# Forklift safety cage

**Who needs it.** Warehouses and small works that send one or two people up on a lift truck for maintenance and stock work.

**Kind of product.** A work platform with guard rails, a gate and a screen on the mast side, carried on the truck's forks.

## Goals
- Two people with tools, 250 kg in all, on at least 1.0 m² of clear floor.
- Ships flat, with no packed piece over 1,400 mm long. The buyer assembles it with hand tools.
- One person rolls it on a level floor and parks it.

## Safety
- Top rails at least 950 mm above the floor; no gap over 500 mm between rails.
- Toe boards at least 100 mm high, with no gap beneath.
- Top rails, gate and the top of the mast screen take 890 N at any point, in any direction, without yielding.
- The screen covers the full width to at least 1,700 mm above the floor, with no opening over 75 mm wide.
- The way in is at least 450 mm wide. The gate cannot open outward, or by being leaned on.
- The cage stays on the forks with the mast tilted 6° forward.
- Gate fastening and fork lock work without tools, under 30 N.

## Must fit
- ISO 2328 class 2 and 3 forks: up to 125 mm wide, 35 to 45 mm thick, 1,070 mm or longer, on a carriage 1,000 mm wide.
- Doorways 1,300 mm wide and 2,300 mm high, on its own wheels.

## Limits
- Mass at most 110 kg.
- Used indoors and in yards, with occasional rain; easily seen.
- 1,000 a year. Mid-priced: buyers compare prices.

## Maker
A general metalwork firm with sheet, tube and bar working, machining, welding and finishing, and with suppliers of castings, mouldings, plastics, wire goods and hardware.

# The design

## What the loads ask

- **Floor:** 250 kg is 2,450 N. I rate the floor at 3,000 N.
- **Rails:** 890 N at mid-span of a 1,044 mm side rail gives 890 × 1,044 / 4 = 232 N·m.
- **Mast screen:** the same push at the top of the screen acts 652 mm above the waist rail. That is 580 N·m, the hardest case in the cage.
- **Sliding off:** 344 kg on forks tilted 6° pulls with 344 × 9.81 × sin 6° = 353 N.
- **Tipping:** 2,450 N against a side rail, with 890 N pushing outward on it, overcomes the cage's own weight by about 845 N·m about the outer fork edge. The far fork, 772 mm away, must hold the cage down with 1.1 kN. The forks therefore need closed pockets, not just guides.

## A basket that ships flat

The cage is a folded tray with welded tube frames bolted together on it: front, two sides, rear and mast guard. The gate is a sixth frame.

| Choice | Alternative | Why it loses |
|---|---|---|
| Four fork pockets, each 180 mm long | Two pockets the full 1,100 mm | Adds about 16.2 kg: 110.5 kg, over the limit |
| Separate mast guard | One rear frame, floor to top | 1,720 mm long; the limit is 1,400 |
| Guard on spigots | Guard held by two M8 screws alone | 580 N·m over a 12.5 mm lever is 23 kN a screw; an 8.8 screw's proof load is about 21 kN |
| 25 mm square tube | 20 mm tube, 2 mm wall | Takes only a 16 mm spigot: 290 N·m / 683 mm³ = 425 MPa |
| Latch tabs that hold the gate beside their pivot | A 10 mm rod loop that takes the pull at the top rail | 890 N on a 239 mm lever is far beyond a 10 mm rod |

The packed rear frame, with its spigots, is the longest piece at 1,261 mm.

## Floor and fork pockets

The tray is 3 mm tread plate, 1,100 × 1,140 mm, with all four toe boards folded up. No gap can open beneath them, and the folds stiffen the floor. A small opening at each corner drains it. Four angles, welded round the outside, close the corners above these drains.

On the forks, a spread 3,000 N bends the 585 mm strip between them to about 68 MPa. A 4 mm floor would spring less underfoot but adds 13.5 kg, nearly all the mass I have left.

Each pocket is a 4 mm hat section, 150 × 66 mm inside, so a 125 × 45 mm fork has 25 and 21 mm to spare. Pocket centres are 710 mm apart, which puts the forks' outer edges at 835 mm, inside the carriage. The castors hang under the pockets on studs plug-welded flush, so nothing stands in the fork's way.

Two bumpers stop the fork shanks 20 mm behind the tray. A 1,070 mm fork then reaches 140 mm into the front pocket.

## Keeping it on the forks

A 12 mm pin passes behind each fork heel, through two lugs. The outer lug has a keyhole. With the handle level, a peg on the pin passes the slot; when the handle drops, the peg stands across it. There is no spring or clip.

A loose pin would soon be mislaid, so a 2 mm wire rope, 230 mm long between its two holes, tethers each one. The maker crimps it through a 4 mm hole in the handle and another in the outer lug. The pin needs about 207 mm to come right out, and with the pin home the rope hangs about 20 mm clear of the ground. The ropes are slack, so the model shows only their holes.

Two hole positions, 40 mm apart, suit thin and thick shanks. A 40 mm shank just misses the near hole, so that cage can slide about 40 mm before the pin stops it. The blow at the end of that slide is not in the 353 N. The near hole must therefore move 10 mm farther from the tray, where its pin clears even a 45 mm shank by 4 mm.

## Rails and mast guard

One tube, 25 × 25 × 2 mm in S355, serves every frame. Its section modulus is about 1,230 mm³, so the side rail sees 232,000 / 1,230 = 189 MPa. One midrail leaves gaps of 450 and 454 mm.

The guard's stiles slide over two 20 mm square spigots, 150 mm inside the rear posts and 200 mm out. With the push at mid-width each takes 290 N·m: 290,000 / 1,333 = 218 MPa in the whole bar. Two long screws only hold the guard down.

The screen is welded mesh with 60 mm openings. Each guard screw stands midway between two upright wires, so that only the border wire is cut away above and below it for tools. That leaves a window 60 mm wide; a screw in line with an upright would need one of 123 mm, and the limit is 75.

## A gate that leaning cannot open

The gate hangs on two greased pins and swings inward. A 6 mm plate on the latch post stops it outward.

The latch is a rod loop over the top rail, on a tab each side of the post. Latched, it leans 30° toward the gate and the tabs take the gate's stile between them. Thrown back about 61°, it lies on the fixed rail. A disc spring on nylon washers keeps it where it is put.

## Making 1,000 a year

This volume suits general machines and welding jigs, not dedicated press tools.

| Pieces | Material | Process | What it asks of the shape |
|---|---|---|---|
| Tray, corner angles | S235 tread plate, 3 mm | Laser, press brake, weld | Inside radius 3 mm, open corners |
| Pockets | S235, 4 mm | Laser, press brake | Inside radius 4 mm, flanges long enough to fold |
| Lugs, pegs, latch tabs, hinge leaves | S355, 4 mm | Laser | Slots and webs at least one thickness |
| Gate stop | S355, 6 mm | Laser | Flat outline |
| Side-rail end plates | S235, 3 mm | Laser, weld nut | Nut fits inside the tube |
| Posts, rails, stiles | S355 tube | Saw, drill, weld | One section; mitres close the visible ends |
| Screw sleeves | S355 round tube | Saw, weld | Keep screws from crushing the square tube |
| Spigots, bumpers | S355 bar, 20 mm | Saw; spigots drilled | One bar size |
| Hinge halves | S355 bar | Lathe | Lead-in, clip groove |
| Heel pins, latch loop | S355 rod | Rod bender; pins drilled | Straights between bends |

The weldments are powder coated orange, 80 µm. Hollows that welding would close get a 4 mm vent.

**Bought:** mesh, four 75 mm swivel castors (the rear two braked), M8 fasteners, brass and nylon washers, hinge clips, the disc spring, and wire rope and crimp sleeves for the tethers.

## Order of assembly

1. Fit the castors to the pockets and bolt the pockets under the tray.
2. Stand the front and rear frames in the tray and screw them to the toe boards.
3. Screw the side frames between the posts.
4. Slide the guard over its spigots and screw it down.
5. Hang the gate, open, and fit its clips. Fit the latch.
6. Fit the heel pins and make an empty trial lift.

## Check against the brief

The model below still lacks the stronger spigots, the gate spring and the moved pin holes; all must be in before release.

| Target | Verdict |
|---|---|
| 250 kg | To be tested; low stress under a spread load, but the floor will spring under one foot, and its stress there has still to be worked out |
| Floor 1.0 m² | Met: 1,080 × 1,044 mm, 1.13 m² |
| Ships flat, pieces to 1,400 mm | Met: 1,261 mm |
| Assembled with hand tools | Met: M8 screws and nuts |
| Rolled and parked by one person | To be tested |
| Top rail 950 mm, gaps 500 mm | Met: 1,059 and 454 mm |
| Toe boards 100 mm, no gap | Met: 105 mm above the sheet, 104 above its tread; only a 6 mm drain is open at each corner |
| 890 N on rails and gate | To be tested; side rail 189 MPa |
| 890 N on top of the screen | Missed: see below |
| Screen to 1,700 mm | Met: 1,724 mm |
| Openings to 75 mm | Met: 60 mm wide, also at the four windows by the guard screws, which are 66 mm high |
| Way in 450 mm | Met: 525 mm at the gate stop, gate square open |
| Gate not outward, nor by leaning | Met: stop plate and latch tabs |
| Stays on at 6° | To be tested; the pins are estimated to begin yielding at 1.6 kN or more, against a steady 353 N |
| Fastenings under 30 N, no tools | To be tested; latch estimated at 13 to 23 N |
| Forks | Met; forks over about 1,120 mm stick out at the front |
| Doorway | Met: 1,146 wide, 1,897 high |
| Mass 110 kg | Met: 94 kg |
| Rain, visibility | Visibility met: orange; coating life in the rain to be tested |
| Price | Not costed |

**The screen's shortfall.** With a guard 150 mm taller, a push at a top corner would load the near spigot to an estimated 380 MPa, above its 345 MPa yield, and bring the near stile just to yield. A thicker bar does not fit the tube. The guard therefore stops 1,724 mm above the floor; if the near spigot takes the same part of the push as it would there, it sees about 380 × 652 / 802 = 309 MPa. The screw hole, 12.5 mm below the post's mouth, leaves 11 mm of the bar's 20 mm width, so it yields locally from about 345 × 11 / 20 = 190 MPa: under this push, and also under one at mid-width, at 218 MPa. I estimate a lasting set of 0.5 mm at most, provided 1 mm of the weld round the mouth survives grinding. To cure it, the spigots need a stronger, dearer steel that can still be welded into the posts, and the hole and that weld must be worked out again with it.

**Also open.** There is no lanyard anchor, no tie-back chain and no gate spring, so the cage does not suit places whose rules ask for them. Buyers must be asked whether theirs call for the anchor or the chain; no answer is in yet. Someone could fall through a gate left open aloft, so a spring must shut it; its force has still to be worked out.

design.py (build123d, millimetres) builds the pieces and their assembly, and ends with product, the parts list, where each made piece names the folder of its shop programs. Its other words: bodies: what moves as one, the first standing still; joins: how the copies of a body hold; joints: a tree, each at 0 in the pose drawn; stops: copies that meet at the end of a range; rolls: how it runs on the floor; order: each copy with the way it comes from, and how far; show: about six seconds of the product at work; along: threaded on before the wire is fixed; carries: the load of its use; yearly: how many are made in a year; spec: the ratings, loads, sizes and flows of such a product.

FILE: design.py
"""Forklift safety cage: five welded tube frames bolted together on a tread-plate tray. The gate is at the front (-x), the mast at the rear (+x)."""
from math import acos, cos, degrees, radians

from build123d import *


# Sheet and fasteners
SHEET, PLATE = 3, 4  # each is bent to an inside radius of one thickness
FOLD = 2 * SHEET
BOLT_D, BOLT_HOLE, WASHER_T = 8, 9, 1.6
PILOT_D, PILOT_H, PILOT_HOLE = 10.5, 0.9, 10.6  # the collar of a DIN 929 M8 weld nut and its seat
FRAME_SCREW, POST_SCREW, GUARD_SCREW, POCKET_BOLT, CASTOR_STUD, PIVOT_BOLT = 40, 45, 60, 20, 15, 50

# Castors
WHEEL_D, WHEEL_W, HUB_D, AXLE_D = 75, 32, 49, 8
CASTOR_H, TRAIL = 100, 36
CASTOR_PLATE, CASTOR_HOLES, CASTOR_T = (105, 80), (80, 60), 3  # EN 12532 top plate
CROWN_Z, CROWN_D, FORK_W = 85, 60, 43
PEDAL_X, PEDAL_Z, PEDAL_THROW = 67, 78, 30

# Fork pockets
POCKET_L, POCKET_H, POCKET_X, POCKET_Y = 180, 70, 450, 355
POCKET_W, FLANGE = 158, 35  # 150 x 66 inside, for ISO 2328 fork arms to 125 x 45
POCKET_HOLES = (120, 200)
NECK_HOLE, FLANGE_HOLE = 9, 10  # squares for the necks of DIN 603 M8 bolts
STUD_HOLE, STUD_PLUG = 8.2, 2.5  # the castors' studs are plug-welded flush into the pocket's floor, so nothing stands in the fork's way
STUD_OUT = CASTOR_STUD + STUD_PLUG - PLATE - CASTOR_T

# Heel lock: a pin behind each fork, kept by a peg that its hanging handle holds across the keyhole
LUG_L, LUG_H, LUG_END, LUG_DROP = 200, 50, 680, 26
LUG_NOTCH = (70, 7)  # clears the tray and the pocket's flange
LUG_HOLE, LUG_HOLES = 14, (-25, -65)
KEY_W, KEY_REACH = 6, 21
TETHER_HOLE, TETHER_Y, TETHER_END = 4, 16, 9  # a slack wire rope, not drawn, ties each pin's handle to its keyhole lug
PIN_D, PIN_L, PIN_BEND, PIN_POINT, HANDLE_OUT = 12, 200, 15, 3, 18
HANDLE = PIN_BEND + 2 * PIN_D  # long enough to drop by its weight, and for the bender to grip
PEG_L, PEG_H, PEG_AT = 25, 12, 26  # so long that the pin reaches the far lug only with its peg in the keyhole, and the handle drops only when it is home
PIN_X, HANDLE_Y = LUG_END + LUG_HOLES[0], POCKET_Y + POCKET_W / 2 + PLATE + HANDLE_OUT

# Tray and corner angles: folded from rolled tread plate, EN 10363
TRAY_L, TRAY_H = 1100, 108
TRAY_W = 1140
TRAY_Z = CASTOR_H + POCKET_H
FLOOR_Z, TOE_Z, LUG_Z = TRAY_Z + SHEET, TRAY_Z + TRAY_H, TRAY_Z - LUG_DROP
TREAD_PITCH, TREAD_COLUMNS, TREAD_ROWS, TREAD_CLEAR, TOE_ROW_Z = 22, 47, 49, 25, 27
DIAMOND_L, DIAMOND_W, DIAMOND_H, DIAMOND_ROOT, DIAMOND_SLOPE = 34, 9, 1, 0.3, 55
UPRIGHT_DIAMOND_H = 0.25
ANGLE_LEG, ANGLE_H = 42, 104
BAR, BAR_R, BUMPER_L, BUMPER_Z = 20, 1, 60, TRAY_Z + 35  # each fork's shank stops on a square bar, above its inner radius and clear of the sill screws

# Frames
TUBE = 25
WALL, TUBE_R = 2, 3
VENT_D, VENT_AT = 4, 30  # vents each closed hollow
SLEEVE_D, SLEEVE_WALL, SLEEVE_PLAY = 14, 2.5, 0.25  # a screw clamps a sleeve, welded through its tube and ground flush
FRAME_W, POST_H, SIDE_H, GUARD_H, TOP_Z = 1130, 1055, 500, 665, 1232
POST_X, POST_Y = TRAY_L / 2 - SHEET - TUBE / 2, (FRAME_W - TUBE) / 2
INNER_X, OUTER_X = POST_X - TUBE / 2, POST_X + TUBE / 2
CLEAR_W = FRAME_W - 2 * TUBE
FOOT_Z, POST_BOLT_Z, SILL_Z = TOP_Z - POST_H, TOE_Z - ANGLE_H / 2, TOE_Z - TUBE / 2
RAIL_Z, MID_Z = TOP_Z - TUBE / 2, TOP_Z - SIDE_H + TUBE / 2
ANGLE_HOLE_Y = TRAY_W / 2 + SHEET - POST_Y
END_PLATE = 23
SIDE_X = INNER_X - SHEET

# Mast guard: its stiles slide over two spigots of square bar, which take the bending; its screws hold it down
SPIGOT_IN, SPIGOT_OUT, SPIGOT_LEAD = 150, 200, 30
SPIGOT_X = OUTER_X - WALL - BAR / 2  # 1 mm of play in the tube; it lies against the wall under the head of the side frame's top screw
PLUG_D, PLUG_DROP = 8, SPIGOT_IN - 25  # a spigot is welded round the mouth of its rear post, ground flush, and plug-welded at its foot

# Gate
OPENING, GATE_GAP, GATE_H = 590, 5, 650
GATE_W = OPENING - 2 * GATE_GAP
JAMB_Y, STILE_Y = (OPENING + TUBE) / 2, (GATE_W - TUBE) / 2
BAR_Z, LOW_Z = TOP_Z - GATE_H / 2, TOP_Z - GATE_H + TUBE / 2
STOP_L, STOP_H, STOP_T, STOP_RELIEF = 45, 60, 6, 3  # keeps the gate from opening outward, and the latch from falling into the gateway
BARREL_D, BARREL_H, SOCKET_H, HINGE_INSET = 16, 40, 36, 110
LEAF_W, LEAF_H, LEAF_SET = 20, 32, 8  # each half stands on a leaf, clear of the other tube
BORE_D, BRASS_T = 11, 1  # the gate's greased pins hang through the post's sockets, on brass washers
PINTLE_D, PINTLE_H, LEAD_IN, EDGE = 10.6, 42, 1, 0.5
GROOVE_D, GROOVE_W, CLIP_T, GATE_LIFT = 8, 1.1, 1, 1  # a DIN 6799 clip under each socket keeps the gate on
GROOVE_AT = BRASS_T + SOCKET_H + GATE_LIFT
HINGE_X, HINGE_Y = PLATE + BARREL_D / 2 - INNER_X, (OPENING - GATE_GAP) / 2
HINGE_ZS = (TOP_Z - GATE_H + HINGE_INSET, TOP_Z - HINGE_INSET)
GATE_SWING = 116

# Latch: a loop over the top rail, on a tab each side of the post. Leaning toward the gate, the tabs take its stile between them, next to the bolt.
ROD_D, HOOK_R, ROD_START = 10, 12, 16
HOOK_CLEAR, HOOK_SEAT = 4, 0.4  # latched, the loop stands clear of the gate; thrown back, its bends rest on the fixed rail's corners
TAB_W, TAB_L, PIVOT_HOLE, ROD_SLOT = 28, 65, 8.5, ROD_D + 0.2
THRUST_D, THRUST_T = 24, 2  # a nylon friction washer lies between each tab and the post
DISC_D, DISC_BORE, DISC_T, DISC_FREE, DISC_FITTED = 23, 8.2, 0.9, 1.7, 1.1  # the locknut sets a disc spring to 1080 N: the loop moves at 13 to 23 N
PIVOT_DROP, LEAN = 230, 30
PIVOT_Z = TOP_Z - PIVOT_DROP
TAB_X, TAB_GAP = THRUST_T - INNER_X, TUBE + 2 * THRUST_T
HOOK_W, ROD_L = TAB_GAP + ROD_D, (PIVOT_DROP + HOOK_CLEAR + ROD_D / 2) / cos(radians(LEAN)) - ROD_START
LATCH_THROW = LEAN + degrees(acos((PIVOT_DROP + HOOK_SEAT + ROD_D / 2) / (ROD_START + ROD_L)))

# Mesh: stock welded sheet, sheared to each frame. Each guard screw stands midway between two upright wires, and only the border is snipped out for the key.
WIRE_D, MESH_CLEAR, MESH_STUB, SCREW_BAY = 3, 60, 3, 4.5
SET_DOWN = 0.25  # crossing wires sink into each other as they are resistance-welded
WIRE_PITCH = MESH_CLEAR + WIRE_D
PANEL_H, WINDOW_H = TOP_Z - TUBE - TOE_Z, GUARD_H - 2 * TUBE
GUARD_BOLT_YS = (-SCREW_BAY * WIRE_PITCH, SCREW_BAY * WIRE_PITCH)

# Tube cut list, measured along the centre line. holes take sleeves across the frame's plane, edge_holes in it; a vent pierces the outer wall only.
TUBES = {
    "corner_post": dict(length=RAIL_Z - FOOT_Z, mitres=(0, 45), holes=[z - FOOT_Z for z in (POST_BOLT_Z, MID_Z, RAIL_Z)]),
    "rear_post": dict(length=POST_H, holes=[z - FOOT_Z for z in (POST_BOLT_Z, MID_Z)], spigot=True),
    "sill": dict(length=CLEAR_W, holes=[CLEAR_W / 2 - JAMB_Y, CLEAR_W / 2 + JAMB_Y], vent=True),
    "latch_post": dict(length=RAIL_Z - TOE_Z, mitres=(0, 45), holes=[PIVOT_Z - TOE_Z]),  # the same as the hinge post until the welded frame is drilled
    "hinge_post": dict(length=RAIL_Z - TOE_Z, mitres=(0, 45)),
    "front_top_rail": dict(length=POST_Y - JAMB_Y, mitres=(45, 45), holes=[0]),
    "front_rail": dict(length=POST_Y - JAMB_Y - TUBE, vent=True),
    "gate_stile": dict(length=GATE_H - TUBE, mitres=(45, 45), vent=True),
    "gate_rail": dict(length=GATE_W - TUBE, mitres=(45, 45)),
    "gate_bar": dict(length=GATE_W - 2 * TUBE, vent=True),
    "side_rail": dict(length=2 * SIDE_X),
    "side_upright": dict(length=SIDE_H - 2 * TUBE, vent=True),
    "rear_top_rail": dict(length=CLEAR_W, edge_holes=[CLEAR_W / 2 + y for y in GUARD_BOLT_YS], vent=True),  # also the guard's bottom rail
    "guard_top_rail": dict(length=2 * POST_Y, mitres=(45, 45)),
    "guard_stile": dict(length=GUARD_H - TUBE / 2, mitres=(0, 45)),
}

SIDES = (-1, 1)
CORNERS = [(sx, sy) for sx in SIDES for sy in SIDES]
X, Y, Z = Vector(1, 0, 0), Vector(0, 1, 0), Vector(0, 0, 1)
ABOVE, BELOW = (Align.CENTER, Align.CENTER, Align.MIN), (Align.CENTER, Align.CENTER, Align.MAX)


def four(pitch, x=0, y=0):
    """The corners of a rectangular pattern."""
    return [(x + sx * pitch[0] / 2, y + sy * pitch[1] / 2) for sx, sy in CORNERS]


POCKETS = four((2 * POCKET_X, 2 * POCKET_Y))
FLOOR_BOLTS = [spot for pocket in POCKETS for spot in four(POCKET_HOLES, *pocket)]
CASTOR_STUDS = [spot for pocket in POCKETS for spot in four(CASTOR_HOLES, *pocket)]
TOE_BOLTS = [(JAMB_Y, SILL_Z), (POST_Y, POST_BOLT_Z)]


def lay(at, along, inward):
    """A place whose x runs along a member and whose y points into its frame."""
    return Plane(at, x_dir=along, z_dir=along.cross(inward)).location


def aim(at, way):
    """A place whose z points that way."""
    return Plane(at, x_dir=Y if way.X else X, z_dir=way).location


def channel(width, height):
    """The section of sheet folded to a U."""
    with BuildSketch() as s:
        for inset in (0, SHEET):
            with Locations((0, height)):
                RectangleRounded(width - 2 * inset, 2 * (height - inset), FOLD - inset, mode=Mode.SUBTRACT if inset else Mode.ADD)
        Rectangle(width, 2 * height, mode=Mode.INTERSECT)
    return s.sketch


def tread(face, columns, rows, bolts=(), height=UPRIGHT_DIAMOND_H):
    """Flat-topped diamonds, crossed row by row about the middle of a face; none is drawn under a head or nut."""
    with BuildPart() as diamond:
        with BuildSketch(Plane.XY.offset(-DIAMOND_ROOT)):
            Polygon((DIAMOND_L / 2, 0), (0, DIAMOND_W / 2), (-DIAMOND_L / 2, 0), (0, -DIAMOND_W / 2))
        extrude(amount=DIAMOND_ROOT + height, taper=DIAMOND_SLOPE)
    spots = [face * Location(((i - (columns - 1) / 2) * TREAD_PITCH, (j - (rows - 1) / 2) * TREAD_PITCH), 45 * (-1) ** j)
             for j in range(rows) for i in range(j % 2, columns, 2)]
    return [spot * diamond.part for spot in spots if all((spot.position - bolt).length > TREAD_CLEAR for bolt in bolts)]


def floor_tread():
    return tread(Pos(Z=SHEET), TREAD_COLUMNS, TREAD_ROWS, FLOOR_BOLTS, DIAMOND_H)


def make_tray():
    with BuildPart() as p:
        for plane, across, along in ((Plane.YZ, TRAY_W, TRAY_L), (Plane.XZ, TRAY_L, TRAY_W)):
            with BuildSketch(plane):
                add(channel(across, TRAY_H))
            extrude(amount=along / 2 - FOLD, both=True)  # the open corners drain the floor
        with Locations(FLOOR_BOLTS):
            Box(NECK_HOLE, NECK_HOLE, SHEET, align=ABOVE, mode=Mode.SUBTRACT)
        with BuildSketch(Plane.YZ):
            with Locations([(s * y, z - TRAY_Z) for s in SIDES for y, z in TOE_BOLTS]):
                Circle(BOLT_HOLE / 2)
        extrude(amount=TRAY_L / 2, both=True, mode=Mode.SUBTRACT)
        diamonds = floor_tread()
        for out, across, rows in ((X, TRAY_L, 3), (-X, TRAY_L, 3), (Y, TRAY_W, 4), (-Y, TRAY_W, 4)):  # the sills cover the end boards' top row
            diamonds += tread(lay(out * (across / 2 - SHEET) + Z * (TOE_ROW_Z + (rows - 1) / 2 * TREAD_PITCH), out.cross(Z), Z), TREAD_COLUMNS, rows)
        add(diamonds, clean=False)
    return p.part


def make_corner_angle():
    with BuildPart() as p:
        with BuildSketch():
            RectangleRounded(2 * ANGLE_LEG, 2 * ANGLE_LEG, FOLD, align=Align.MIN)
            with Locations((SHEET, SHEET)):
                RectangleRounded(2 * ANGLE_LEG, 2 * ANGLE_LEG, SHEET, align=Align.MIN, mode=Mode.SUBTRACT)
            Rectangle(ANGLE_LEG, ANGLE_LEG, align=Align.MIN, mode=Mode.INTERSECT)
        extrude(amount=ANGLE_H / 2, both=True)
        with BuildSketch(Plane.YZ):
            with Locations((ANGLE_HOLE_Y, 0)):
                Circle(BOLT_HOLE / 2)
        extrude(amount=SHEET, mode=Mode.SUBTRACT)
        for leg, along in ((X, X), (Y, -Y)):
            add(tread(lay(leg * (FOLD + TREAD_PITCH), along, Z), 2, 4, [(0, ANGLE_HOLE_Y)]))
        Box(2 * ANGLE_LEG, 2 * ANGLE_LEG, ANGLE_H, mode=Mode.INTERSECT)
    return p.part


def make_fork_pocket():
    with BuildPart() as p:
        with BuildSketch(Plane.YZ):
            with BuildLine():
                wall, edge, low, high = (POCKET_W - PLATE) / 2, POCKET_W / 2 + FLANGE, PLATE / 2, POCKET_H - PLATE / 2
                FilletPolyline((-edge, high), (-wall, high), (-wall, low), (wall, low), (wall, high), (edge, high), radius=1.5 * PLATE)
            trace(line_width=PLATE)
        extrude(amount=POCKET_L / 2, both=True)
        with BuildSketch():
            with Locations(four(POCKET_HOLES)):
                Rectangle(FLANGE_HOLE, FLANGE_HOLE)
            with Locations(four(CASTOR_HOLES)):
                Circle(STUD_HOLE / 2)
        extrude(amount=POCKET_H, mode=Mode.SUBTRACT)
    return p.part


def make_fork_bumper():
    with BuildPart() as p:
        with BuildSketch(Plane.YZ):
            RectangleRounded(BAR, BAR, BAR_R)
        extrude(amount=BUMPER_L / 2, both=True)
    return p.part


def make_plain_lug():
    with BuildPart() as p:
        with BuildSketch() as outline:
            Rectangle(LUG_L, LUG_H, align=(Align.MAX, Align.CENTER))
            with Locations((-LUG_L, LUG_H / 2)):
                Rectangle(*LUG_NOTCH, align=(Align.MIN, Align.MAX), mode=Mode.SUBTRACT)
            fillet(outline.vertices(), PLATE / 2)
            with Locations([(x, 0) for x in LUG_HOLES]):
                Circle(LUG_HOLE / 2, mode=Mode.SUBTRACT)
        extrude(amount=PLATE / 2, both=True)
    return p.part


def make_keyhole_lug():
    with BuildPart() as p:
        add(make_plain_lug())
        with BuildSketch():
            with Locations((sum(LUG_HOLES) / 2, 0)):
                SlotOverall(LUG_HOLES[0] - LUG_HOLES[1] + 2 * KEY_REACH, KEY_W)
            with Locations((sum(LUG_HOLES) / 2, TETHER_Y)):
                Circle(TETHER_HOLE / 2)
        extrude(amount=PLATE, both=True, mode=Mode.SUBTRACT)
    return p.part


def bent_rod(d, radius, edge, *points):
    """Rod that starts at the origin along x, with chamfered ends."""
    with BuildPart() as p:
        with BuildLine():
            FilletPolyline((0, 0), *points, radius=radius)
        with BuildSketch(Plane.YZ):
            Circle(d / 2)
        sweep()
        chamfer(p.faces().filter_by(GeomType.PLANE).edges(), edge)
    return p.part


def make_heel_pin():
    with BuildPart() as p:
        add(bent_rod(PIN_D, PIN_BEND, PIN_POINT, (PIN_L, 0), (PIN_L, HANDLE)))
        with Locations((PIN_L, HANDLE - TETHER_END)):
            Hole(TETHER_HOLE / 2)
    return p.part


def make_peg():
    with BuildPart() as p:
        with BuildSketch() as outline:
            Rectangle(PEG_L, PEG_H, align=(Align.MAX, Align.MIN))
            fillet(outline.vertices().group_by(Axis.Y)[-1], 3)
        extrude(amount=PLATE / 2, both=True)
    return p.part


def make_latch_rod():
    return bent_rod(ROD_D, HOOK_R, EDGE, (ROD_L, 0), (ROD_L, HOOK_W), (0, HOOK_W))


def make_latch_tab():
    """A fan from the rod (x) toward the gate: its edge stands upright, clear of the stile, when the latch is thrown back."""
    with BuildPart() as p:
        with BuildSketch():
            reach = X * (TAB_L - TAB_W)
            Polygon((0, 0), reach.rotate(Axis.Z, -LEAN), reach, align=None)
            offset(amount=TAB_W / 2)
            Circle(PIVOT_HOLE / 2, mode=Mode.SUBTRACT)
            with Locations((ROD_START, 0)):
                Rectangle(TAB_L, ROD_SLOT, align=(Align.MIN, Align.CENTER), mode=Mode.SUBTRACT)
        extrude(amount=PLATE)
    return p.part


def make_gate_stop():
    """About the latch's pivot; the outer tab lands on the sloping edge."""
    with BuildPart() as p:
        with BuildSketch() as outline:
            with Locations((JAMB_Y - HINGE_Y, 0)):
                RectangleRounded(STOP_L, 2 * STOP_H, 5)
            with Locations(Rot(Z=90 - 2 * LEAN) * Pos(Y=-TAB_W / 2)):
                Rectangle(4 * STOP_L, 2 * STOP_H, align=(Align.CENTER, Align.MIN), mode=Mode.SUBTRACT)
            Circle(TAB_W / 2 + STOP_RELIEF, mode=Mode.SUBTRACT)
            fillet(outline.vertices().sort_by(Axis.Y)[-1], 2)
        extrude(amount=STOP_T)
    return p.part


def make_end_plate():
    with BuildPart() as p:
        with BuildSketch():
            RectangleRounded(END_PLATE, END_PLATE, 2)
            Circle(PILOT_HOLE / 2, mode=Mode.SUBTRACT)
        extrude(amount=SHEET)
    return p.part


def make_hinge_leaf():
    with BuildPart() as p:
        with BuildSketch():
            RectangleRounded(LEAF_W, LEAF_H, 2)
        extrude(amount=PLATE)
    return p.part


def make_hinge_pin():
    with BuildPart() as p:
        Cylinder(BARREL_D / 2, BARREL_H, align=BELOW)
        chamfer(p.edges().filter_by(GeomType.CIRCLE), EDGE)
        Cylinder(PINTLE_D / 2, PINTLE_H, align=ABOVE)
        chamfer(p.edges().sort_by(Axis.Z)[-1], LEAD_IN)
        with BuildSketch(Plane.XY.offset(GROOVE_AT)):
            Circle(BARREL_D / 2)
            Circle(GROOVE_D / 2, mode=Mode.SUBTRACT)
        extrude(amount=GROOVE_W, mode=Mode.SUBTRACT)
    return p.part


def make_hinge_socket():
    with BuildPart() as p:
        Cylinder(BARREL_D / 2, SOCKET_H, align=BELOW)
        Hole(BORE_D / 2)
        chamfer(p.edges().filter_by(GeomType.CIRCLE), EDGE)
    return p.part


def make_spigot():
    """Along x, from the mouth of its post; the sloping tip leads the guard on."""
    with BuildPart() as p:
        with BuildSketch(Plane.YZ.offset(-SPIGOT_IN)):
            RectangleRounded(BAR, BAR, BAR_R)
        extrude(amount=SPIGOT_IN + SPIGOT_OUT + BAR)
        split(bisect_by=Plane((SPIGOT_OUT, 0, 0), z_dir=-X.rotate(Axis.Z, SPIGOT_LEAD)))
        with Locations((-TUBE / 2, 0)):
            Hole(BOLT_HOLE / 2)
    return p.part


def tube(length, mitres=(0, 0), holes=(), edge_holes=(), vent=False, spigot=False):
    """Square tube along x; +y is the inside of its frame, where a mitre leaves it short."""
    with BuildPart() as p:
        with BuildSketch(Plane.YZ.offset(-TUBE)):
            RectangleRounded(TUBE, TUBE, TUBE_R)
            RectangleRounded(TUBE - 2 * WALL, TUBE - 2 * WALL, TUBE_R - WALL, mode=Mode.SUBTRACT)
        extrude(amount=length + 2 * TUBE)
        split(bisect_by=Plane((0, 0, 0), z_dir=X.rotate(Axis.Z, -mitres[0])))
        split(bisect_by=Plane((length, 0, 0), z_dir=-X.rotate(Axis.Z, mitres[1])))
        for x, turn in [(x, 0) for x in holes] + [(x, 90) for x in edge_holes]:
            with Locations((x, 0)):
                Cylinder((SLEEVE_D + SLEEVE_PLAY) / 2, TUBE, rotation=(turn, 0, 0), mode=Mode.SUBTRACT)
        if vent:
            with Locations((VENT_AT, 0)):
                Cylinder(VENT_D / 2, TUBE, rotation=(90, 0, 0), align=ABOVE, mode=Mode.SUBTRACT)
        if spigot:
            with Locations((length - PLUG_DROP, 0)):
                Cylinder(PLUG_D / 2, TUBE, rotation=(-90, 0, 0), align=ABOVE, mode=Mode.SUBTRACT)
            with Locations((length - TUBE / 2, 0)):
                Hole(BOLT_HOLE / 2)
    return p.part


def ring(d, bore, length):
    with BuildPart() as p:
        Cylinder(d / 2, length, align=ABOVE)
        Hole(bore / 2)
    return p.part


def make_corner_post(): return tube(**TUBES["corner_post"])
def make_rear_post(): return tube(**TUBES["rear_post"])
def make_sill(): return tube(**TUBES["sill"])
def make_latch_post(): return tube(**TUBES["latch_post"])
def make_hinge_post(): return tube(**TUBES["hinge_post"])

def make_front_top_rail(): return tube(**TUBES["front_top_rail"])
def make_front_rail(): return tube(**TUBES["front_rail"])
def make_gate_stile(): return tube(**TUBES["gate_stile"])
def make_gate_rail(): return tube(**TUBES["gate_rail"])
def make_gate_bar(): return tube(**TUBES["gate_bar"])
def make_side_rail(): return tube(**TUBES["side_rail"])
def make_side_upright(): return tube(**TUBES["side_upright"])
def make_rear_top_rail(): return tube(**TUBES["rear_top_rail"])
def make_guard_top_rail(): return tube(**TUBES["guard_top_rail"])
def make_guard_stile(): return tube(**TUBES["guard_stile"])
def make_sleeve(): return ring(SLEEVE_D, SLEEVE_D - 2 * SLEEVE_WALL, TUBE)

# Bought parts
def make_mesh(height):
    """z runs away from the rail that has the guard screws."""
    with BuildPart() as p:
        with GridLocations(0, WIRE_PITCH, 1, CLEAR_W // WIRE_PITCH):
            Cylinder(WIRE_D / 2, height, align=ABOVE)
        border, *rows = [(SET_DOWN - WIRE_D, 0, z + WIRE_D / 2) for z in range(MESH_STUB, height, WIRE_PITCH)]
        with Locations(border):
            Cylinder(WIRE_D / 2, CLEAR_W, rotation=(90, 0, 180))
        with Locations([(0, y) for y in GUARD_BOLT_YS]):
            Box(TUBE, MESH_CLEAR - 2 * MESH_STUB, MESH_STUB + WIRE_PITCH, align=ABOVE, mode=Mode.SUBTRACT)
        with Locations(rows):
            Cylinder(WIRE_D / 2, CLEAR_W, rotation=(90, 0, 180))
    return p.part


def make_castor_plate():
    with BuildPart() as p:
        with BuildSketch(Plane.XY.offset(CASTOR_H)):
            RectangleRounded(*CASTOR_PLATE, 8)
            with Locations(four(CASTOR_HOLES)):
                Circle(BOLT_HOLE / 2, mode=Mode.SUBTRACT)
        extrude(amount=-CASTOR_T)
        for d, z in ((CROWN_D - 4, CROWN_Z), (12, CROWN_Z - CASTOR_T - 1)):  # ball race, kingpin
            with Locations((0, 0, z)):
                Cylinder(d / 2, CASTOR_H - z, align=ABOVE)
        with Locations((0, 0, CROWN_Z - CASTOR_T - 0.1)):
            Cylinder(10, 2, align=BELOW)
    return p.part


def make_castor_fork(braked=False):
    with BuildPart() as p:
        with BuildSketch(Plane.XZ) as leg:
            Polygon((-22, CROWN_Z), (-22, CROWN_Z - CASTOR_T), (-10, 80), (TRAIL + 12, 10), (TRAIL + 7, CROWN_Z), align=None)
            fillet(leg.vertices().sort_by(Axis.Y)[0], 10.5)
            if braked:
                Polygon((TRAIL, CROWN_Z), (TRAIL, 64), (56, 71), (PEDAL_X + 6, 71), (PEDAL_X + 6, CROWN_Z), align=None)
        extrude(amount=FORK_W / 2, both=True)
        with Locations((0, 0, CROWN_Z - CASTOR_T)):
            Box(3 * WHEEL_D, FORK_W - 2 * CASTOR_T, CROWN_Z, align=BELOW, mode=Mode.SUBTRACT)
            Cylinder(CROWN_D / 2, CASTOR_T, align=ABOVE)
            Cylinder(6.05, CASTOR_T, align=ABOVE, mode=Mode.SUBTRACT)
        for x, z, d in [(TRAIL, WHEEL_D / 2, AXLE_D)] + braked * [(PEDAL_X, PEDAL_Z, 4)]:  # axle, pedal rivet
            with Locations(Location((x, 0, z), (90, 0, 0))):
                Cylinder(d / 2, FORK_W)
                with Locations([(0, 0, s * (FORK_W + 3) / 2) for s in SIDES]):
                    Cylinder(0.85 * d, 3)
        fillet([e for e in p.edges() if abs(abs(e.center().Y) - FORK_W / 2 - 3) < 0.01], 2.5)
    return p.part


def make_castor_hub():
    with BuildPart() as p:
        Cylinder(HUB_D / 2, WHEEL_W)
        with BuildSketch(*[Plane.XY.offset(s * WHEEL_W / 2) for s in SIDES]):
            for groove in (HUB_D / 2 - 2.5, 15):
                Circle(groove)
                Circle(groove - 3, mode=Mode.SUBTRACT)
        extrude(amount=4, both=True, mode=Mode.SUBTRACT)
        Cylinder(12, FORK_W - 2 * CASTOR_T - 0.6)
        Hole(AXLE_D / 2 + 0.05)
    return p.part


def make_castor_tyre():
    with BuildPart() as p:
        Cylinder(WHEEL_D / 2, WHEEL_W)
        fillet(p.edges().filter_by(GeomType.CIRCLE), 7)
        Hole(HUB_D / 2)
    return p.part


def make_brake_pedal():
    with BuildPart() as p:
        with BuildSketch():
            Polygon((-3.5, 0), (-4.5, -14), (-1.5, -17), (3, -10), (10, -10), (17, -21), (20, -20), (12, -8), (9, -1), (1, 3), align=None)
            Circle(3.5)
            with Locations((20, -21)):
                Circle(3)
            Circle(2.05, mode=Mode.SUBTRACT)
        extrude(amount=FORK_W / 2 - CASTOR_T - 0.2, both=True)
    return p.part


def hexagon(flats, height):
    with BuildPart() as p:
        with BuildSketch():
            RegularPolygon(flats / 2, 6, major_radius=False)
        extrude(amount=height)
    return p.part


def domed_screw(head_d, head_h, length):
    with BuildPart() as p:
        with BuildSketch(Plane.XZ):
            with BuildLine():
                Polyline((2.8, head_h), (0, head_h), (0, -length), (BOLT_D / 2, -length), (BOLT_D / 2, 0), (head_d / 2, 0), (head_d / 2, 0.7))
                RadiusArc((2.8, head_h), (head_d / 2, 0.7), 0.7 * head_d)
            make_face()
        revolve(axis=Axis.Z)
    return p.part


def make_button_screw(length):
    with BuildPart() as p:
        add(domed_screw(14, 4.4, length))
        with Locations((0, 0, 1.8)):
            add(hexagon(5, 3), mode=Mode.SUBTRACT)
    return p.part


def make_pocket_bolt():
    with BuildPart() as p:
        add(domed_screw(20, 4.5, POCKET_BOLT))
        Box(8.2, 8.2, 5, align=BELOW)
    return p.part


def make_hex_bolt(length):
    with BuildPart() as p:
        add(hexagon(13, 5.3))
        Cylinder(BOLT_D / 2, length, align=BELOW)
    return p.part


def make_locknut():
    with BuildPart() as p:
        add(hexagon(13, 6.8))
        Cylinder(6, 9.2, align=ABOVE)
        Hole(BOLT_D / 2)
    return p.part


def make_weld_nut():
    with BuildPart() as p:
        add(hexagon(14, 6.5))
        Cylinder(PILOT_D / 2, PILOT_H, align=BELOW)
        Hole(BOLT_D / 2)
    return p.part


def make_flange_nut():
    with BuildPart() as p:
        add(hexagon(13, 8))
        Cylinder(17.9 / 2, 1.2, align=ABOVE)
        Hole(BOLT_D / 2)
    return p.part


def make_castor_stud():
    with BuildPart() as p:
        Cylinder(BOLT_D / 2, CASTOR_STUD, align=BELOW)
    return p.part


def make_washer(d=16, thickness=WASHER_T):
    return ring(d, 8.4, thickness)


def make_disc_spring():
    with BuildPart() as p:
        with BuildSketch(Plane.XZ):
            Polygon((DISC_D / 2, 0), (DISC_D / 2, DISC_T), (DISC_BORE / 2, DISC_FITTED), (DISC_BORE / 2, DISC_FITTED - DISC_T), align=None)
        revolve(axis=Axis.Z)
    return p.part


def make_hinge_clip():
    with BuildPart() as p:
        with BuildSketch():
            Circle(8)
            Circle(GROOVE_D / 2, mode=Mode.SUBTRACT)
            Rectangle(8, 6.6, align=(Align.MIN, Align.CENTER), mode=Mode.SUBTRACT)
        extrude(amount=CLIP_T)
    return p.part


if __name__ == "__main__":
    angle, pocket, keyhole_lug, plain_lug, heel_pin = make_corner_angle(), make_fork_pocket(), make_keyhole_lug(), make_plain_lug(), make_heel_pin()
    front_rail, side_rail, side_upright, end_plate = make_front_rail(), make_side_rail(), make_side_upright(), make_end_plate()
    plate, hub, tyre = make_castor_plate(), make_castor_hub(), make_castor_tyre()
    pocket_bolt, castor_stud, frame_screw = make_pocket_bolt(), make_castor_stud(), make_button_screw(FRAME_SCREW)
    locknut, flange_nut, weld_nut, washer, sleeve = make_locknut(), make_flange_nut(), make_weld_nut(), make_washer(), make_sleeve()

    front_castors = [Location((x, y, 0), 180) for x, y in POCKETS[:2]]
    rear_castors = [Location((x, y, 0)) for x, y in POCKETS[2:]]
    axle, rivet = aim((TRAIL, 0, WHEEL_D / 2), -Y), aim((PEDAL_X, 0, PEDAL_Z), -Y)
    pins = [lay((PIN_X, s * (HANDLE_Y - PIN_L), LUG_Z), s * Y, -Z) for s in SIDES]
    hinges = [Pos(HINGE_X, HINGE_Y, z) for z in HINGE_ZS]
    pintles = [hinge * Pos(Z=BRASS_T) * Rot(Y=180) for hinge in hinges]
    latch = aim((TAB_X, -JAMB_Y, PIVOT_Z), X) * Rot(Z=90 - LEAN)
    latch_back = latch * Pos(Z=-TAB_GAP - PLATE) * Rot(X=180)
    rail_ends = [aim((sx * SIDE_X, sy * POST_Y, z), sx * X) for sy in SIDES for z in (MID_Z, RAIL_Z) for sx in SIDES]
    # Seats of heads and nuts, with z pointing out of the work
    floor_heads = [Pos(x, y, FLOOR_Z) for x, y in FLOOR_BOLTS]
    post_heads = [aim((sx * INNER_X, sy * POST_Y, POST_BOLT_Z), -sx * X) for sx, sy in CORNERS]
    sill_heads = [aim((sx * INNER_X, sy * JAMB_Y, SILL_Z), -sx * X) for sx, sy in CORNERS]
    guard_heads = [Pos(POST_X, y, TOP_Z + TUBE) for y in GUARD_BOLT_YS]
    on_washer = Pos(Z=WASHER_T)
    floor_nuts, post_nuts, sill_nuts, guard_nuts = ([head * Pos(Z=-grip) * Rot(X=180) for head in heads] for heads, grip in (
        (floor_heads, SHEET + PLATE), (post_heads, TUBE + 2 * SHEET), (sill_heads, TUBE + SHEET), (guard_heads, 2 * TUBE)))

    assembly = Compound(children=[
        Pos(Z=TRAY_Z) * make_tray(),  # Tray-1
        *[lay((sx * (TRAY_L / 2 + SHEET), sy * (TRAY_W / 2 + SHEET), POST_BOLT_Z), -sx * X, -sy * Y) * angle for sx, sy in CORNERS],  # Corner angle
        *[Pos(x, y, CASTOR_H) * pocket for x, y in POCKETS],  # Fork pocket
        *[lay(((TRAY_L + BAR) / 2, s * POCKET_Y, BUMPER_Z), Y, Z) * make_fork_bumper() for s in SIDES],  # Fork bumper
        *[lay((LUG_END, s * (POCKET_Y + (POCKET_W + PLATE) / 2), LUG_Z), X, Z) * keyhole_lug for s in SIDES],  # Keyhole lug
        *[lay((LUG_END, s * (POCKET_Y - (POCKET_W + PLATE) / 2), LUG_Z), X, Z) * plain_lug for s in SIDES],  # Plain lug
        *[pin * heel_pin for pin in pins],  # Heel pin
        *[pin * Pos(PIN_L - PEG_AT, PIN_D / 2) * make_peg() for pin in pins],  # Peg

        *[lay((-POST_X, s * POST_Y, FOOT_Z), Z, -s * Y) * make_corner_post() for s in SIDES],  # Corner post
        *[lay((s * POST_X, -CLEAR_W / 2, SILL_Z), Y, Z) * make_sill() for s in SIDES],  # Sill
        lay((-POST_X, -JAMB_Y, TOE_Z), Z, -Y) * make_latch_post(),  # Latch post-1
        lay((-POST_X, JAMB_Y, TOE_Z), Z, Y) * make_hinge_post(),  # Hinge post-1
        *[lay((-POST_X, s * POST_Y, RAIL_Z), -s * Y, -Z) * make_front_top_rail() for s in SIDES],  # Front top rail
        *[lay((-POST_X, s * CLEAR_W / 2, z), -s * Y, Z) * front_rail for s in SIDES for z in (LOW_Z, BAR_Z)],  # Front rail
        *[aim((sx * INNER_X, sy * y, z), sx * X) * sleeve for sx, sy in CORNERS for y, z in [*TOE_BOLTS, (POST_Y, MID_Z)]],  # Sleeve
        *[aim((-INNER_X, y, z), -X) * sleeve for y, z in ((-POST_Y, RAIL_Z), (POST_Y, RAIL_Z), (-JAMB_Y, PIVOT_Z))],  # Sleeve
        aim((-OUTER_X - STOP_T, -JAMB_Y, PIVOT_Z), X) * make_gate_stop(),  # Gate stop-1
        *[aim((-INNER_X, HINGE_Y - s * LEAF_SET, z + s * SOCKET_H / 2), X) * make_hinge_leaf() for s in SIDES for z in HINGE_ZS],  # Hinge leaf
        *[hinge * make_hinge_socket() for hinge in hinges],  # Hinge socket
        *[hinge * ring(BARREL_D, BORE_D, BRASS_T) for hinge in hinges],  # Hinge washer

        *[lay((-POST_X, s * STILE_Y, LOW_Z), Z, -s * Y) * make_gate_stile() for s in SIDES],  # Gate stile
        *[lay((-POST_X, -STILE_Y, z), Y, inward) * make_gate_rail() for z, inward in ((LOW_Z, Z), (RAIL_Z, -Z))],  # Gate rail
        lay((-POST_X, TUBE / 2 - STILE_Y, BAR_Z), Y, Z) * make_gate_bar(),  # Gate bar-1
        *[pintle * make_hinge_pin() for pintle in pintles],  # Hinge pin
        *[pintle * Pos(Z=GROOVE_AT + GROOVE_W - CLIP_T) * make_hinge_clip() for pintle in pintles],  # Hinge clip
        *[latch * Pos(Z=z) * make_latch_tab() for z in (0, -TAB_GAP - PLATE)],  # Latch tab
        latch * lay((ROD_START, 0, ROD_D / 2), X, -Z) * make_latch_rod(),  # Latch rod-1

        *[lay((-SIDE_X, s * POST_Y, z), X, Z) * side_rail for s in SIDES for z in (MID_Z, RAIL_Z)],  # Side rail
        *[lay((sx * (SIDE_X - TUBE / 2), sy * POST_Y, MID_Z + TUBE / 2), Z, -sx * X) * side_upright for sy, sx in CORNERS],  # Side upright
        *[end * end_plate for end in rail_ends],  # End plate

        *[lay((POST_X, s * POST_Y, FOOT_Z), Z, -s * Y) * make_rear_post() for s in SIDES],  # Rear post
        *[lay((SPIGOT_X, s * POST_Y, TOP_Z), Z, -s * Y) * make_spigot() for s in SIDES],  # Spigot
        lay((POST_X, -CLEAR_W / 2, RAIL_Z), Y, Z) * make_rear_top_rail(),  # Rear top rail-1
        lay((POST_X, -CLEAR_W / 2, TOP_Z + TUBE / 2), Y, Z) * make_rear_top_rail(),  # Guard bottom rail-1
        lay((POST_X, -POST_Y, RAIL_Z + GUARD_H), Y, -Z) * make_guard_top_rail(),  # Guard top rail-1
        *[lay((POST_X, s * POST_Y, TOP_Z), Z, -s * Y) * make_guard_stile() for s in SIDES],  # Guard stile
        *[Pos(POST_X, y, z) * sleeve for z in (TOP_Z - TUBE, TOP_Z) for y in GUARD_BOLT_YS],  # Sleeve
        Pos(POST_X, 0, TOP_Z - TUBE) * Rot(X=180) * make_mesh(PANEL_H),  # Panel mesh-1
        Pos(POST_X, 0, TOP_Z + TUBE) * make_mesh(WINDOW_H),  # Guard mesh-1

        *[c * plate for c in front_castors],  # Front castor plate
        *[c * make_castor_fork() for c in front_castors],  # Front castor fork
        *[c * axle * hub for c in front_castors],  # Front castor hub
        *[c * axle * tyre for c in front_castors],  # Front castor tyre
        *[c * plate for c in rear_castors],  # Rear castor plate
        *[c * make_castor_fork(braked=True) for c in rear_castors],  # Rear castor fork
        *[c * axle * hub for c in rear_castors],  # Rear castor hub
        *[c * axle * tyre for c in rear_castors],  # Rear castor tyre
        *[c * rivet * make_brake_pedal() for c in rear_castors],  # Rear castor pedal

        *[head * pocket_bolt for head in floor_heads],  # Pocket bolt
        *[Pos(x, y, CASTOR_H + PLATE - STUD_PLUG) * castor_stud for x, y in CASTOR_STUDS],  # Castor stud
        *[head * on_washer * make_button_screw(POST_SCREW) for head in post_heads],  # Post screw
        *[head * on_washer * frame_screw for head in sill_heads],  # Sill screw
        *[end * Pos(Z=SHEET + TUBE) * frame_screw for end in rail_ends],  # Frame screw, thread lock
        *[head * make_button_screw(GUARD_SCREW) for head in guard_heads],  # Guard screw
        latch * Pos(Z=PLATE) * make_hex_bolt(PIVOT_BOLT),  # Pivot screw-1
        *[latch * Pos(Z=z) * make_washer(THRUST_D, THRUST_T) for z in (-THRUST_T, -TAB_GAP)],  # Pivot washer
        latch_back * make_disc_spring(),  # Disc spring-1
        *[end * Rot(X=180) * weld_nut for end in rail_ends],  # Weld nut
        *[seat * washer for seat in [*floor_nuts, *post_heads, *sill_heads, latch_back * Pos(Z=DISC_FITTED)]],  # Washer
        *[seat * on_washer * locknut for seat in floor_nuts],  # Locknut
        *[seat * locknut for seat in [*post_nuts, *sill_nuts, latch_back * Pos(Z=DISC_FITTED) * on_washer]],  # Locknut
        *[aim((x, y, CASTOR_H - CASTOR_T), -Z) * flange_nut for x, y in CASTOR_STUDS],  # Flange nut
        *[seat * flange_nut for seat in guard_nuts],  # Flange nut
    ])


def copies(name, first, last):
    return [f"{name}-{i}" for i in range(first, last + 1)]


def put(names, way=Z, travel=60):
    return {"put": [names] if isinstance(names, str) else names, "from": way, "travel": travel}


def group(name, first, *steps):
    return {"group": name, "steps": [{"put": [first]}, *steps]}


def welds(these, those):
    return [[a, b, "weld"] for a in these for b in those]


ORANGE = "#dd5810 paint"
MADE = {**dict.fromkeys(["tray", "corner_angle", "end_plate", "fork_pocket"], "mild steel S235"),
        **dict.fromkeys(["fork_bumper", "keyhole_lug", "plain_lug", "heel_pin", "peg", "gate_stop", "hinge_leaf", "hinge_pin", "hinge_socket",
                         "latch_tab", "latch_rod", "spigot", "sleeve", *TUBES], "structural steel S355")}
CASTOR_PARTS = {"plate": ("steel", "zinc steel"), "fork": ("steel", "zinc steel"), "hub": ("PP", "#b4aaa2 plastic"), "tyre": ("polyurethane", "#780812 plastic")}
CASTOR_UNITS = {"Front": ("swivel castor 75 mm, 150 kg", CASTOR_PARTS),
                "Rear": ("swivel castor 75 mm with brake, 150 kg", {**CASTOR_PARTS, "pedal": ("steel", "zinc steel")})}
CASTORS = [(end, i) for end in CASTOR_UNITS for i in (1, 2)]

bodies = {
    "cage": ["Tray-1"],
    "gate": [*copies("Gate stile", 1, 2), *copies("Gate rail", 1, 2), "Gate bar-1", *copies("Hinge leaf", 3, 4), *copies("Hinge pin", 1, 2), *copies("Hinge clip", 1, 2)],
    "latch": [*copies("Latch tab", 1, 2), "Latch rod-1", "Pivot screw-1", "Disc spring-1", "Washer-25", "Locknut-25"],
}
joints = [
    {"name": "latch", "type": "hinge", "on": "cage", "moves": "latch", "at": [TAB_X, -JAMB_Y, PIVOT_Z], "axis": X, "range": [0, LATCH_THROW],
     "holds_by": ["Pivot washer-2", "Latch tab-2"]},
    {"name": "gate", "type": "hinge", "on": "cage", "moves": "gate", "at": [HINGE_X, HINGE_Y, HINGE_ZS[0]], "axis": Z, "range": [0, GATE_SWING],
     "after": {"latch": LATCH_THROW}},
]
stops = [
    {"joint": "latch", "at": 0, "between": ["Latch tab-2", "Gate stop-1"]},
    {"joint": "latch", "at": LATCH_THROW, "between": ["Latch rod-1", "Front top rail-1"]},
    {"joint": "gate", "at": 0, "between": ["Gate stile-1", "Gate stop-1"]},
    {"joint": "gate", "at": GATE_SWING, "between": ["Gate stile-1", "Side rail-3"]},
]
# Tubes, plates and every wire end of the mesh are MIG-welded; weld nuts are resistance-welded
joins = [
    *welds([*copies("Corner angle", 1, 4), *copies("Fork bumper", 1, 2)], ["Tray-1"]),
    *welds(["Corner post-1", "Latch post-1"], ["Sill-1", "Front top rail-1", *copies("Front rail", 1, 2)]),
    *welds(["Corner post-2", "Hinge post-1"], ["Sill-1", "Front top rail-2", *copies("Front rail", 3, 4)]),
    *welds(["Gate stop-1", "Sleeve-15"], ["Latch post-1"]),
    *welds(copies("Gate stile", 1, 2), [*copies("Gate rail", 1, 2), "Gate bar-1"]),
    *welds(["Latch rod-1"], copies("Latch tab", 1, 2)),
    *welds(copies("Rear post", 1, 2), ["Sill-2", "Rear top rail-1"]),
    *welds(copies("Guard stile", 1, 2), ["Guard bottom rail-1", "Guard top rail-1"]),
]
for i in (1, 2):
    joins += welds([f"Hinge leaf-{i}"], [f"Hinge socket-{i}", "Hinge post-1"]) + welds([f"Hinge leaf-{i + 2}"], [f"Hinge pin-{i}", "Gate stile-2"])
    joins += welds([f"Sleeve-{12 + i}"], [f"Corner post-{i}", f"Front top rail-{i}"]) + welds([f"Spigot-{i}"], [f"Rear post-{i}"])
for i, post in enumerate(copies("Corner post", 1, 2) + copies("Rear post", 1, 2), 1):
    joins += welds([f"Sleeve-{3 * i - 2}"], [f"Sill-{(i + 1) // 2}"]) + welds(copies("Sleeve", 3 * i - 1, 3 * i), [post])

# The weldments, each built in its jig and then coated by itself. The jigs hold each pair of hinge halves in line.
order = [
    {"put": ["Tray-1"]},
    *[put(f"Corner angle-{i}", sx * X + sy * Y) for i, (sx, sy) in enumerate(CORNERS, 1)], put(copies("Fork bumper", 1, 2), X),
    group("gate", "Gate bar-1", put(copies("Gate stile", 1, 2), X), put(copies("Gate rail", 1, 2), X),
          put(copies("Hinge leaf", 3, 4), X), put(copies("Hinge pin", 1, 2), X)),
    group("front frame", "Sill-1", put(["Latch post-1", "Hinge post-1"]), put(copies("Front rail", 1, 4), X), put(copies("Corner post", 1, 2), X),
          put(copies("Front top rail", 1, 2)), put(copies("Sleeve", 1, 6) + copies("Sleeve", 13, 15), X),
          put(copies("Hinge leaf", 1, 2), X), put(copies("Hinge socket", 1, 2), X), put("Gate stop-1", -X)),
    group("latch", "Latch rod-1", put("Latch tab-1", X), put("Latch tab-2", -X)),
]

# Rear panel and mast guard: each frame is closed round its mesh
for name, frame, sleeves, more in (
        ("Panel", ["Rear post-1", "Rear post-2", "Sill-2", "Rear top rail-1"], copies("Sleeve", 16, 17),
         [put(copies("Sleeve", 7, 12), X), put(copies("Spigot", 1, 2), Z, SPIGOT_IN + 10)]),
        ("Guard", ["Guard stile-1", "Guard stile-2", "Guard top rail-1", "Guard bottom rail-1"], copies("Sleeve", 18, 19), [])):
    joins += welds([f"{name} mesh-1"], frame) + welds(sleeves, frame[3:])
    order += [group(name.lower(), f"{name} mesh-1", put(frame[2:], X), put(frame[0], -Y), put(frame[1], Y), put(sleeves, Z, TUBE + 5), *more)]

# Side frames: a nut plate closes each end of each rail
for i in range(1, 5):
    for n in (2 * i - 1, 2 * i):
        joins += welds([f"End plate-{n}"], [f"Weld nut-{n}", f"Side rail-{i}"])
        order += [group(f"nut plate {n}", f"End plate-{n}", put(f"Weld nut-{n}", X if n % 2 else -X))]
    order += [group(f"rail {i}", f"Side rail-{i}", put(f"@nut plate {2 * i - 1}", -X), put(f"@nut plate {2 * i}", X))]
for i in (1, 3):
    joins += welds(copies("Side upright", i, i + 1), copies("Side rail", i, i + 1))
    order += [group(f"side {i}", f"@rail {i}", put(copies("Side upright", i, i + 1)), put(f"@rail {i + 1}"))]

for n, ((end, i), (x, y), (sx, sy)) in enumerate(zip(CASTORS, POCKETS, CORNERS), 1):
    part = {name: f"{end} castor {name}-{i}" for name in CASTOR_UNITS[end][1]}
    studs = copies("Castor stud", 4 * n - 3, 4 * n)
    steps = [put(studs, -Z)]
    joins += welds(studs, [f"Fork pocket-{n}"])
    bodies |= {f"fork {n}": [part["fork"]], f"wheel {n}": [part["hub"], part["tyre"]]}
    joints += [{"name": f"swivel {n}", "type": "hinge", "on": "cage", "moves": f"fork {n}", "at": [x, y, CROWN_Z], "axis": Z},
               {"name": f"wheel {n}", "type": "hinge", "on": f"fork {n}", "moves": f"wheel {n}", "at": [x + sx * TRAIL, y, WHEEL_D / 2], "axis": Y}]
    if end == "Rear":
        steps += [put(f"Keyhole lug-{i}", sy * Y), put(f"Plain lug-{i}", -sy * Y)]
        joins += welds([f"Keyhole lug-{i}", f"Plain lug-{i}"], [f"Fork pocket-{n}"])
        bodies[f"pedal {i}"] = [part["pedal"]]
        joints += [{"name": f"brake {i}", "type": "hinge", "on": f"fork {n}", "moves": f"pedal {i}", "at": [x + PEDAL_X, y, PEDAL_Z], "axis": -Y,
                    "range": [0, PEDAL_THROW], "holds_by": [part["pedal"], part["fork"]]}]
    nuts = [{"put": copies("Flange nut", 4 * n - 3, 4 * n)[k::2], "path": [-STUD_OUT * Z, 60 * s * Y]} for k, s in enumerate(SIDES)]
    order += [group(f"pocket {n}", f"Fork pocket-{n}", *steps, put(list(part.values()), -Z), *nuts), put(f"@pocket {n}", -Z)]

# The frames are bolted up, the gate is hung and the latch is fitted
order += [
    put(copies("Pocket bolt", 1, 16)), put(copies("Washer", 1, 16), -Z), put(copies("Locknut", 1, 16), -Z),
    put("@front frame", Z, 150), put("@panel", Z, 150),
    *[step for i, inward in ((1, X), (3, -X)) for step in (
        put(copies("Washer", 16 + i, 17 + i) + copies("Washer", 20 + i, 21 + i), inward),
        put(copies("Post screw", i, i + 1) + copies("Sill screw", i, i + 1), inward),
        put(copies("Locknut", 16 + i, 17 + i) + copies("Locknut", 20 + i, 21 + i), -inward))],
    put("@side 1", -Y), put("@side 3", Y), *[put(copies("Frame screw, thread lock", 1, 8)[k::2], s * X) for k, s in enumerate(SIDES)],
    put("@guard", Z, SPIGOT_OUT + 20), {"put": copies("Guard screw", 1, 2), "path": [(GUARD_SCREW + 1) * Z, -60 * X]}, put(copies("Flange nut", 17, 18), -Z, 20),
    put(copies("Hinge washer", 1, 2)),
    {"put": ["@gate"], "turn": {"at": [HINGE_X, HINGE_Y, 0], "axis": Z, "angle": 90}, "path": [(PINTLE_H + 5) * Z, 50 * X, GATE_H * Z]},
    put(copies("Hinge clip", 1, 2), X),
    put("@latch", Z, 300), put(copies("Pivot washer", 1, 2), -Y), put("Pivot screw-1", X), put("Disc spring-1", -X), put("Washer-25", -X), put("Locknut-25", -X),
]

# A peg is welded at its ends, so that the beads pass the keyhole. The heel pins go in with the handle level, away from the fork, and drop a quarter turn.
# A pin comes out with its handle level to either side, and also fits the holes nearer the tray, for thin fork shanks
for i, s in enumerate(SIDES, 1):
    at = [PIN_X, s * POCKET_Y, LUG_Z]
    bodies[f"pin {i}"] = [f"Heel pin-{i}", f"Peg-{i}"]
    joins += welds([f"Peg-{i}"], [f"Heel pin-{i}"])
    joints += [{"name": f"pin {i}", "type": "turn-slide", "on": "cage", "moves": f"pin {i}", "at": at, "axis": s * Y,
                "range": {"turn": [-180, 180], "slide": [0, PIN_L]}, "after": {f"pin {i}.turn": -90 * s}, "comes_out": True, "holds_by": "hand"}]
    order += [group(f"pin {i}", f"Heel pin-{i}", put(f"Peg-{i}", -Z)),
              {**put(f"@pin {i}", s * Y, PIN_L), "turn": {"at": at, "axis": s * Y, "angle": -90 * s}}]

product = {
    "name": "Forklift safety cage",
    "yearly": 1000,
    "pieces": {
        **{folder.replace("_", " ").capitalize(): {"folder": folder, "material": material, "finish": ORANGE} for folder, material in MADE.items()},
        "Guard bottom rail": {"folder": "rear_top_rail", "material": MADE["rear_top_rail"], "finish": ORANGE},
        **{f"{name} mesh": {"bought": f"welded wire mesh, {MESH_CLEAR} x {MESH_CLEAR} clear, {WIRE_D} mm bright wire, sheared to {CLEAR_W} x {height}",
                            "material": "mild steel", "finish": ORANGE} for name, height in (("Panel", PANEL_H), ("Guard", WINDOW_H))},
        **{f"{end} castor {name}": {"bought": unit, "material": material, "finish": finish}
           for end, (unit, parts) in CASTOR_UNITS.items() for name, (material, finish) in parts.items()},
        "Pocket bolt": {"bought": f"cup head square neck bolt DIN 603 M8 x {POCKET_BOLT}, 8.8", "material": "steel", "finish": "zinc steel",
                        "threads": [{"male": True, "d": BOLT_D, "pitch": 1.25, "from": [0, 0, -5], "to": [0, 0, -POCKET_BOLT]}]},
        "Weld nut": {"bought": "weld nut DIN 929 M8", "material": "mild steel", "finish": ORANGE,
                     "threads": [{"male": False, "d": BOLT_D, "pitch": 1.25, "from": [0, 0, -PILOT_H], "to": [0, 0, 6.5]}]},
        "Castor stud": {"bought": f"weld stud M8 x {CASTOR_STUD}, 4.8 unplated", "material": "mild steel", "finish": "steel",
                        "threads": [{"male": True, "d": BOLT_D, "pitch": 1.25, "from": [0, 0, STUD_PLUG - PLATE], "to": [0, 0, -CASTOR_STUD]}]},
        "Flange nut": {"bought": "serrated flange lock nut DIN 6923 M8, class 8", "material": "steel", "finish": "zinc steel",
                       "threads": [{"male": False, "d": BOLT_D, "pitch": 1.25, "from": [0, 0, 0], "to": [0, 0, 8]}]},
        # All screws are class 8.8; those that go into weld nuts carry a patch of thread lock
        "Post screw": {"bought": f"ISO7380 M8x{POST_SCREW}", "finish": "zinc steel"},
        "Sill screw": {"bought": f"ISO7380 M8x{FRAME_SCREW}", "finish": "zinc steel"},
        "Frame screw, thread lock": {"bought": f"ISO7380 M8x{FRAME_SCREW}", "finish": "zinc steel"},
        "Guard screw": {"bought": f"ISO7380 M8x{GUARD_SCREW}", "finish": "zinc steel"},
        "Pivot screw": {"bought": f"ISO4017 M8x{PIVOT_BOLT}"},
        "Pivot washer": {"bought": "large nylon washer DIN 9021 M8", "material": "PA6", "finish": "white plastic"},
        "Disc spring": {"bought": f"disc spring {DISC_D} x {DISC_BORE} x {DISC_T}, {DISC_FREE} high when free", "material": "spring steel", "finish": "blackened steel"},
        "Hinge washer": {"bought": f"brass hinge washer {BARREL_D} x {BORE_D} x {BRASS_T}", "material": "brass", "finish": "brass"},
        "Hinge clip": {"bought": f"DIN6799 {GROOVE_D}"},
        "Washer": {"bought": "ISO7089 M8"},
        "Locknut": {"bought": "ISO7040 M8"},
    },
    "bodies": bodies,
    "joins": joins,
    "joints": joints,
    "stops": stops,
    "rolls": {"along": X, "wheels": [[f"wheel {n}", f"{end} castor tyre-{i}"] for n, (end, i) in enumerate(CASTORS, 1)]},
    "order": order,
    "show": [
        {"move": {"brake 1": PEDAL_THROW, "brake 2": PEDAL_THROW}, "seconds": 0.4},
        {"move": {"roll": 300}, "seconds": 1},
        {"move": {"latch": LATCH_THROW, "pin 1.turn": 90, "pin 2.turn": -90, "brake 1": 0, "brake 2": 0}, "seconds": 1},
        {"move": {"gate": 100, "pin 1.slide": PIN_L, "pin 2.slide": PIN_L}, "seconds": 1.5},
        {"move": {"gate": 0, "pin 1.slide": 0, "pin 2.slide": 0}, "seconds": 1.5},
        {"move": {"latch": 0, "pin 1.turn": 0, "pin 2.turn": 0}, "seconds": 1},
    ],
    "carries": [{"on": ["Tray-1"], "newtons": 3000}],  # on the castors, as when boarding; aloft the floor lies on the truck's forks
    "spec": {"size": [1246, 1146, 1897], "grams": 94300, "loads": [
        {"on": "Side rail-2", "newtons": 890, "way": -Y, "at": [0, -POST_Y, RAIL_Z]},
        {"on": "Gate rail-2", "newtons": 890, "way": X, "at": [-POST_X, TUBE - STILE_Y, RAIL_Z]},
        {"on": "Guard top rail-1", "newtons": 890, "way": X, "at": [POST_X, 0, RAIL_Z + GUARD_H]}]},
}
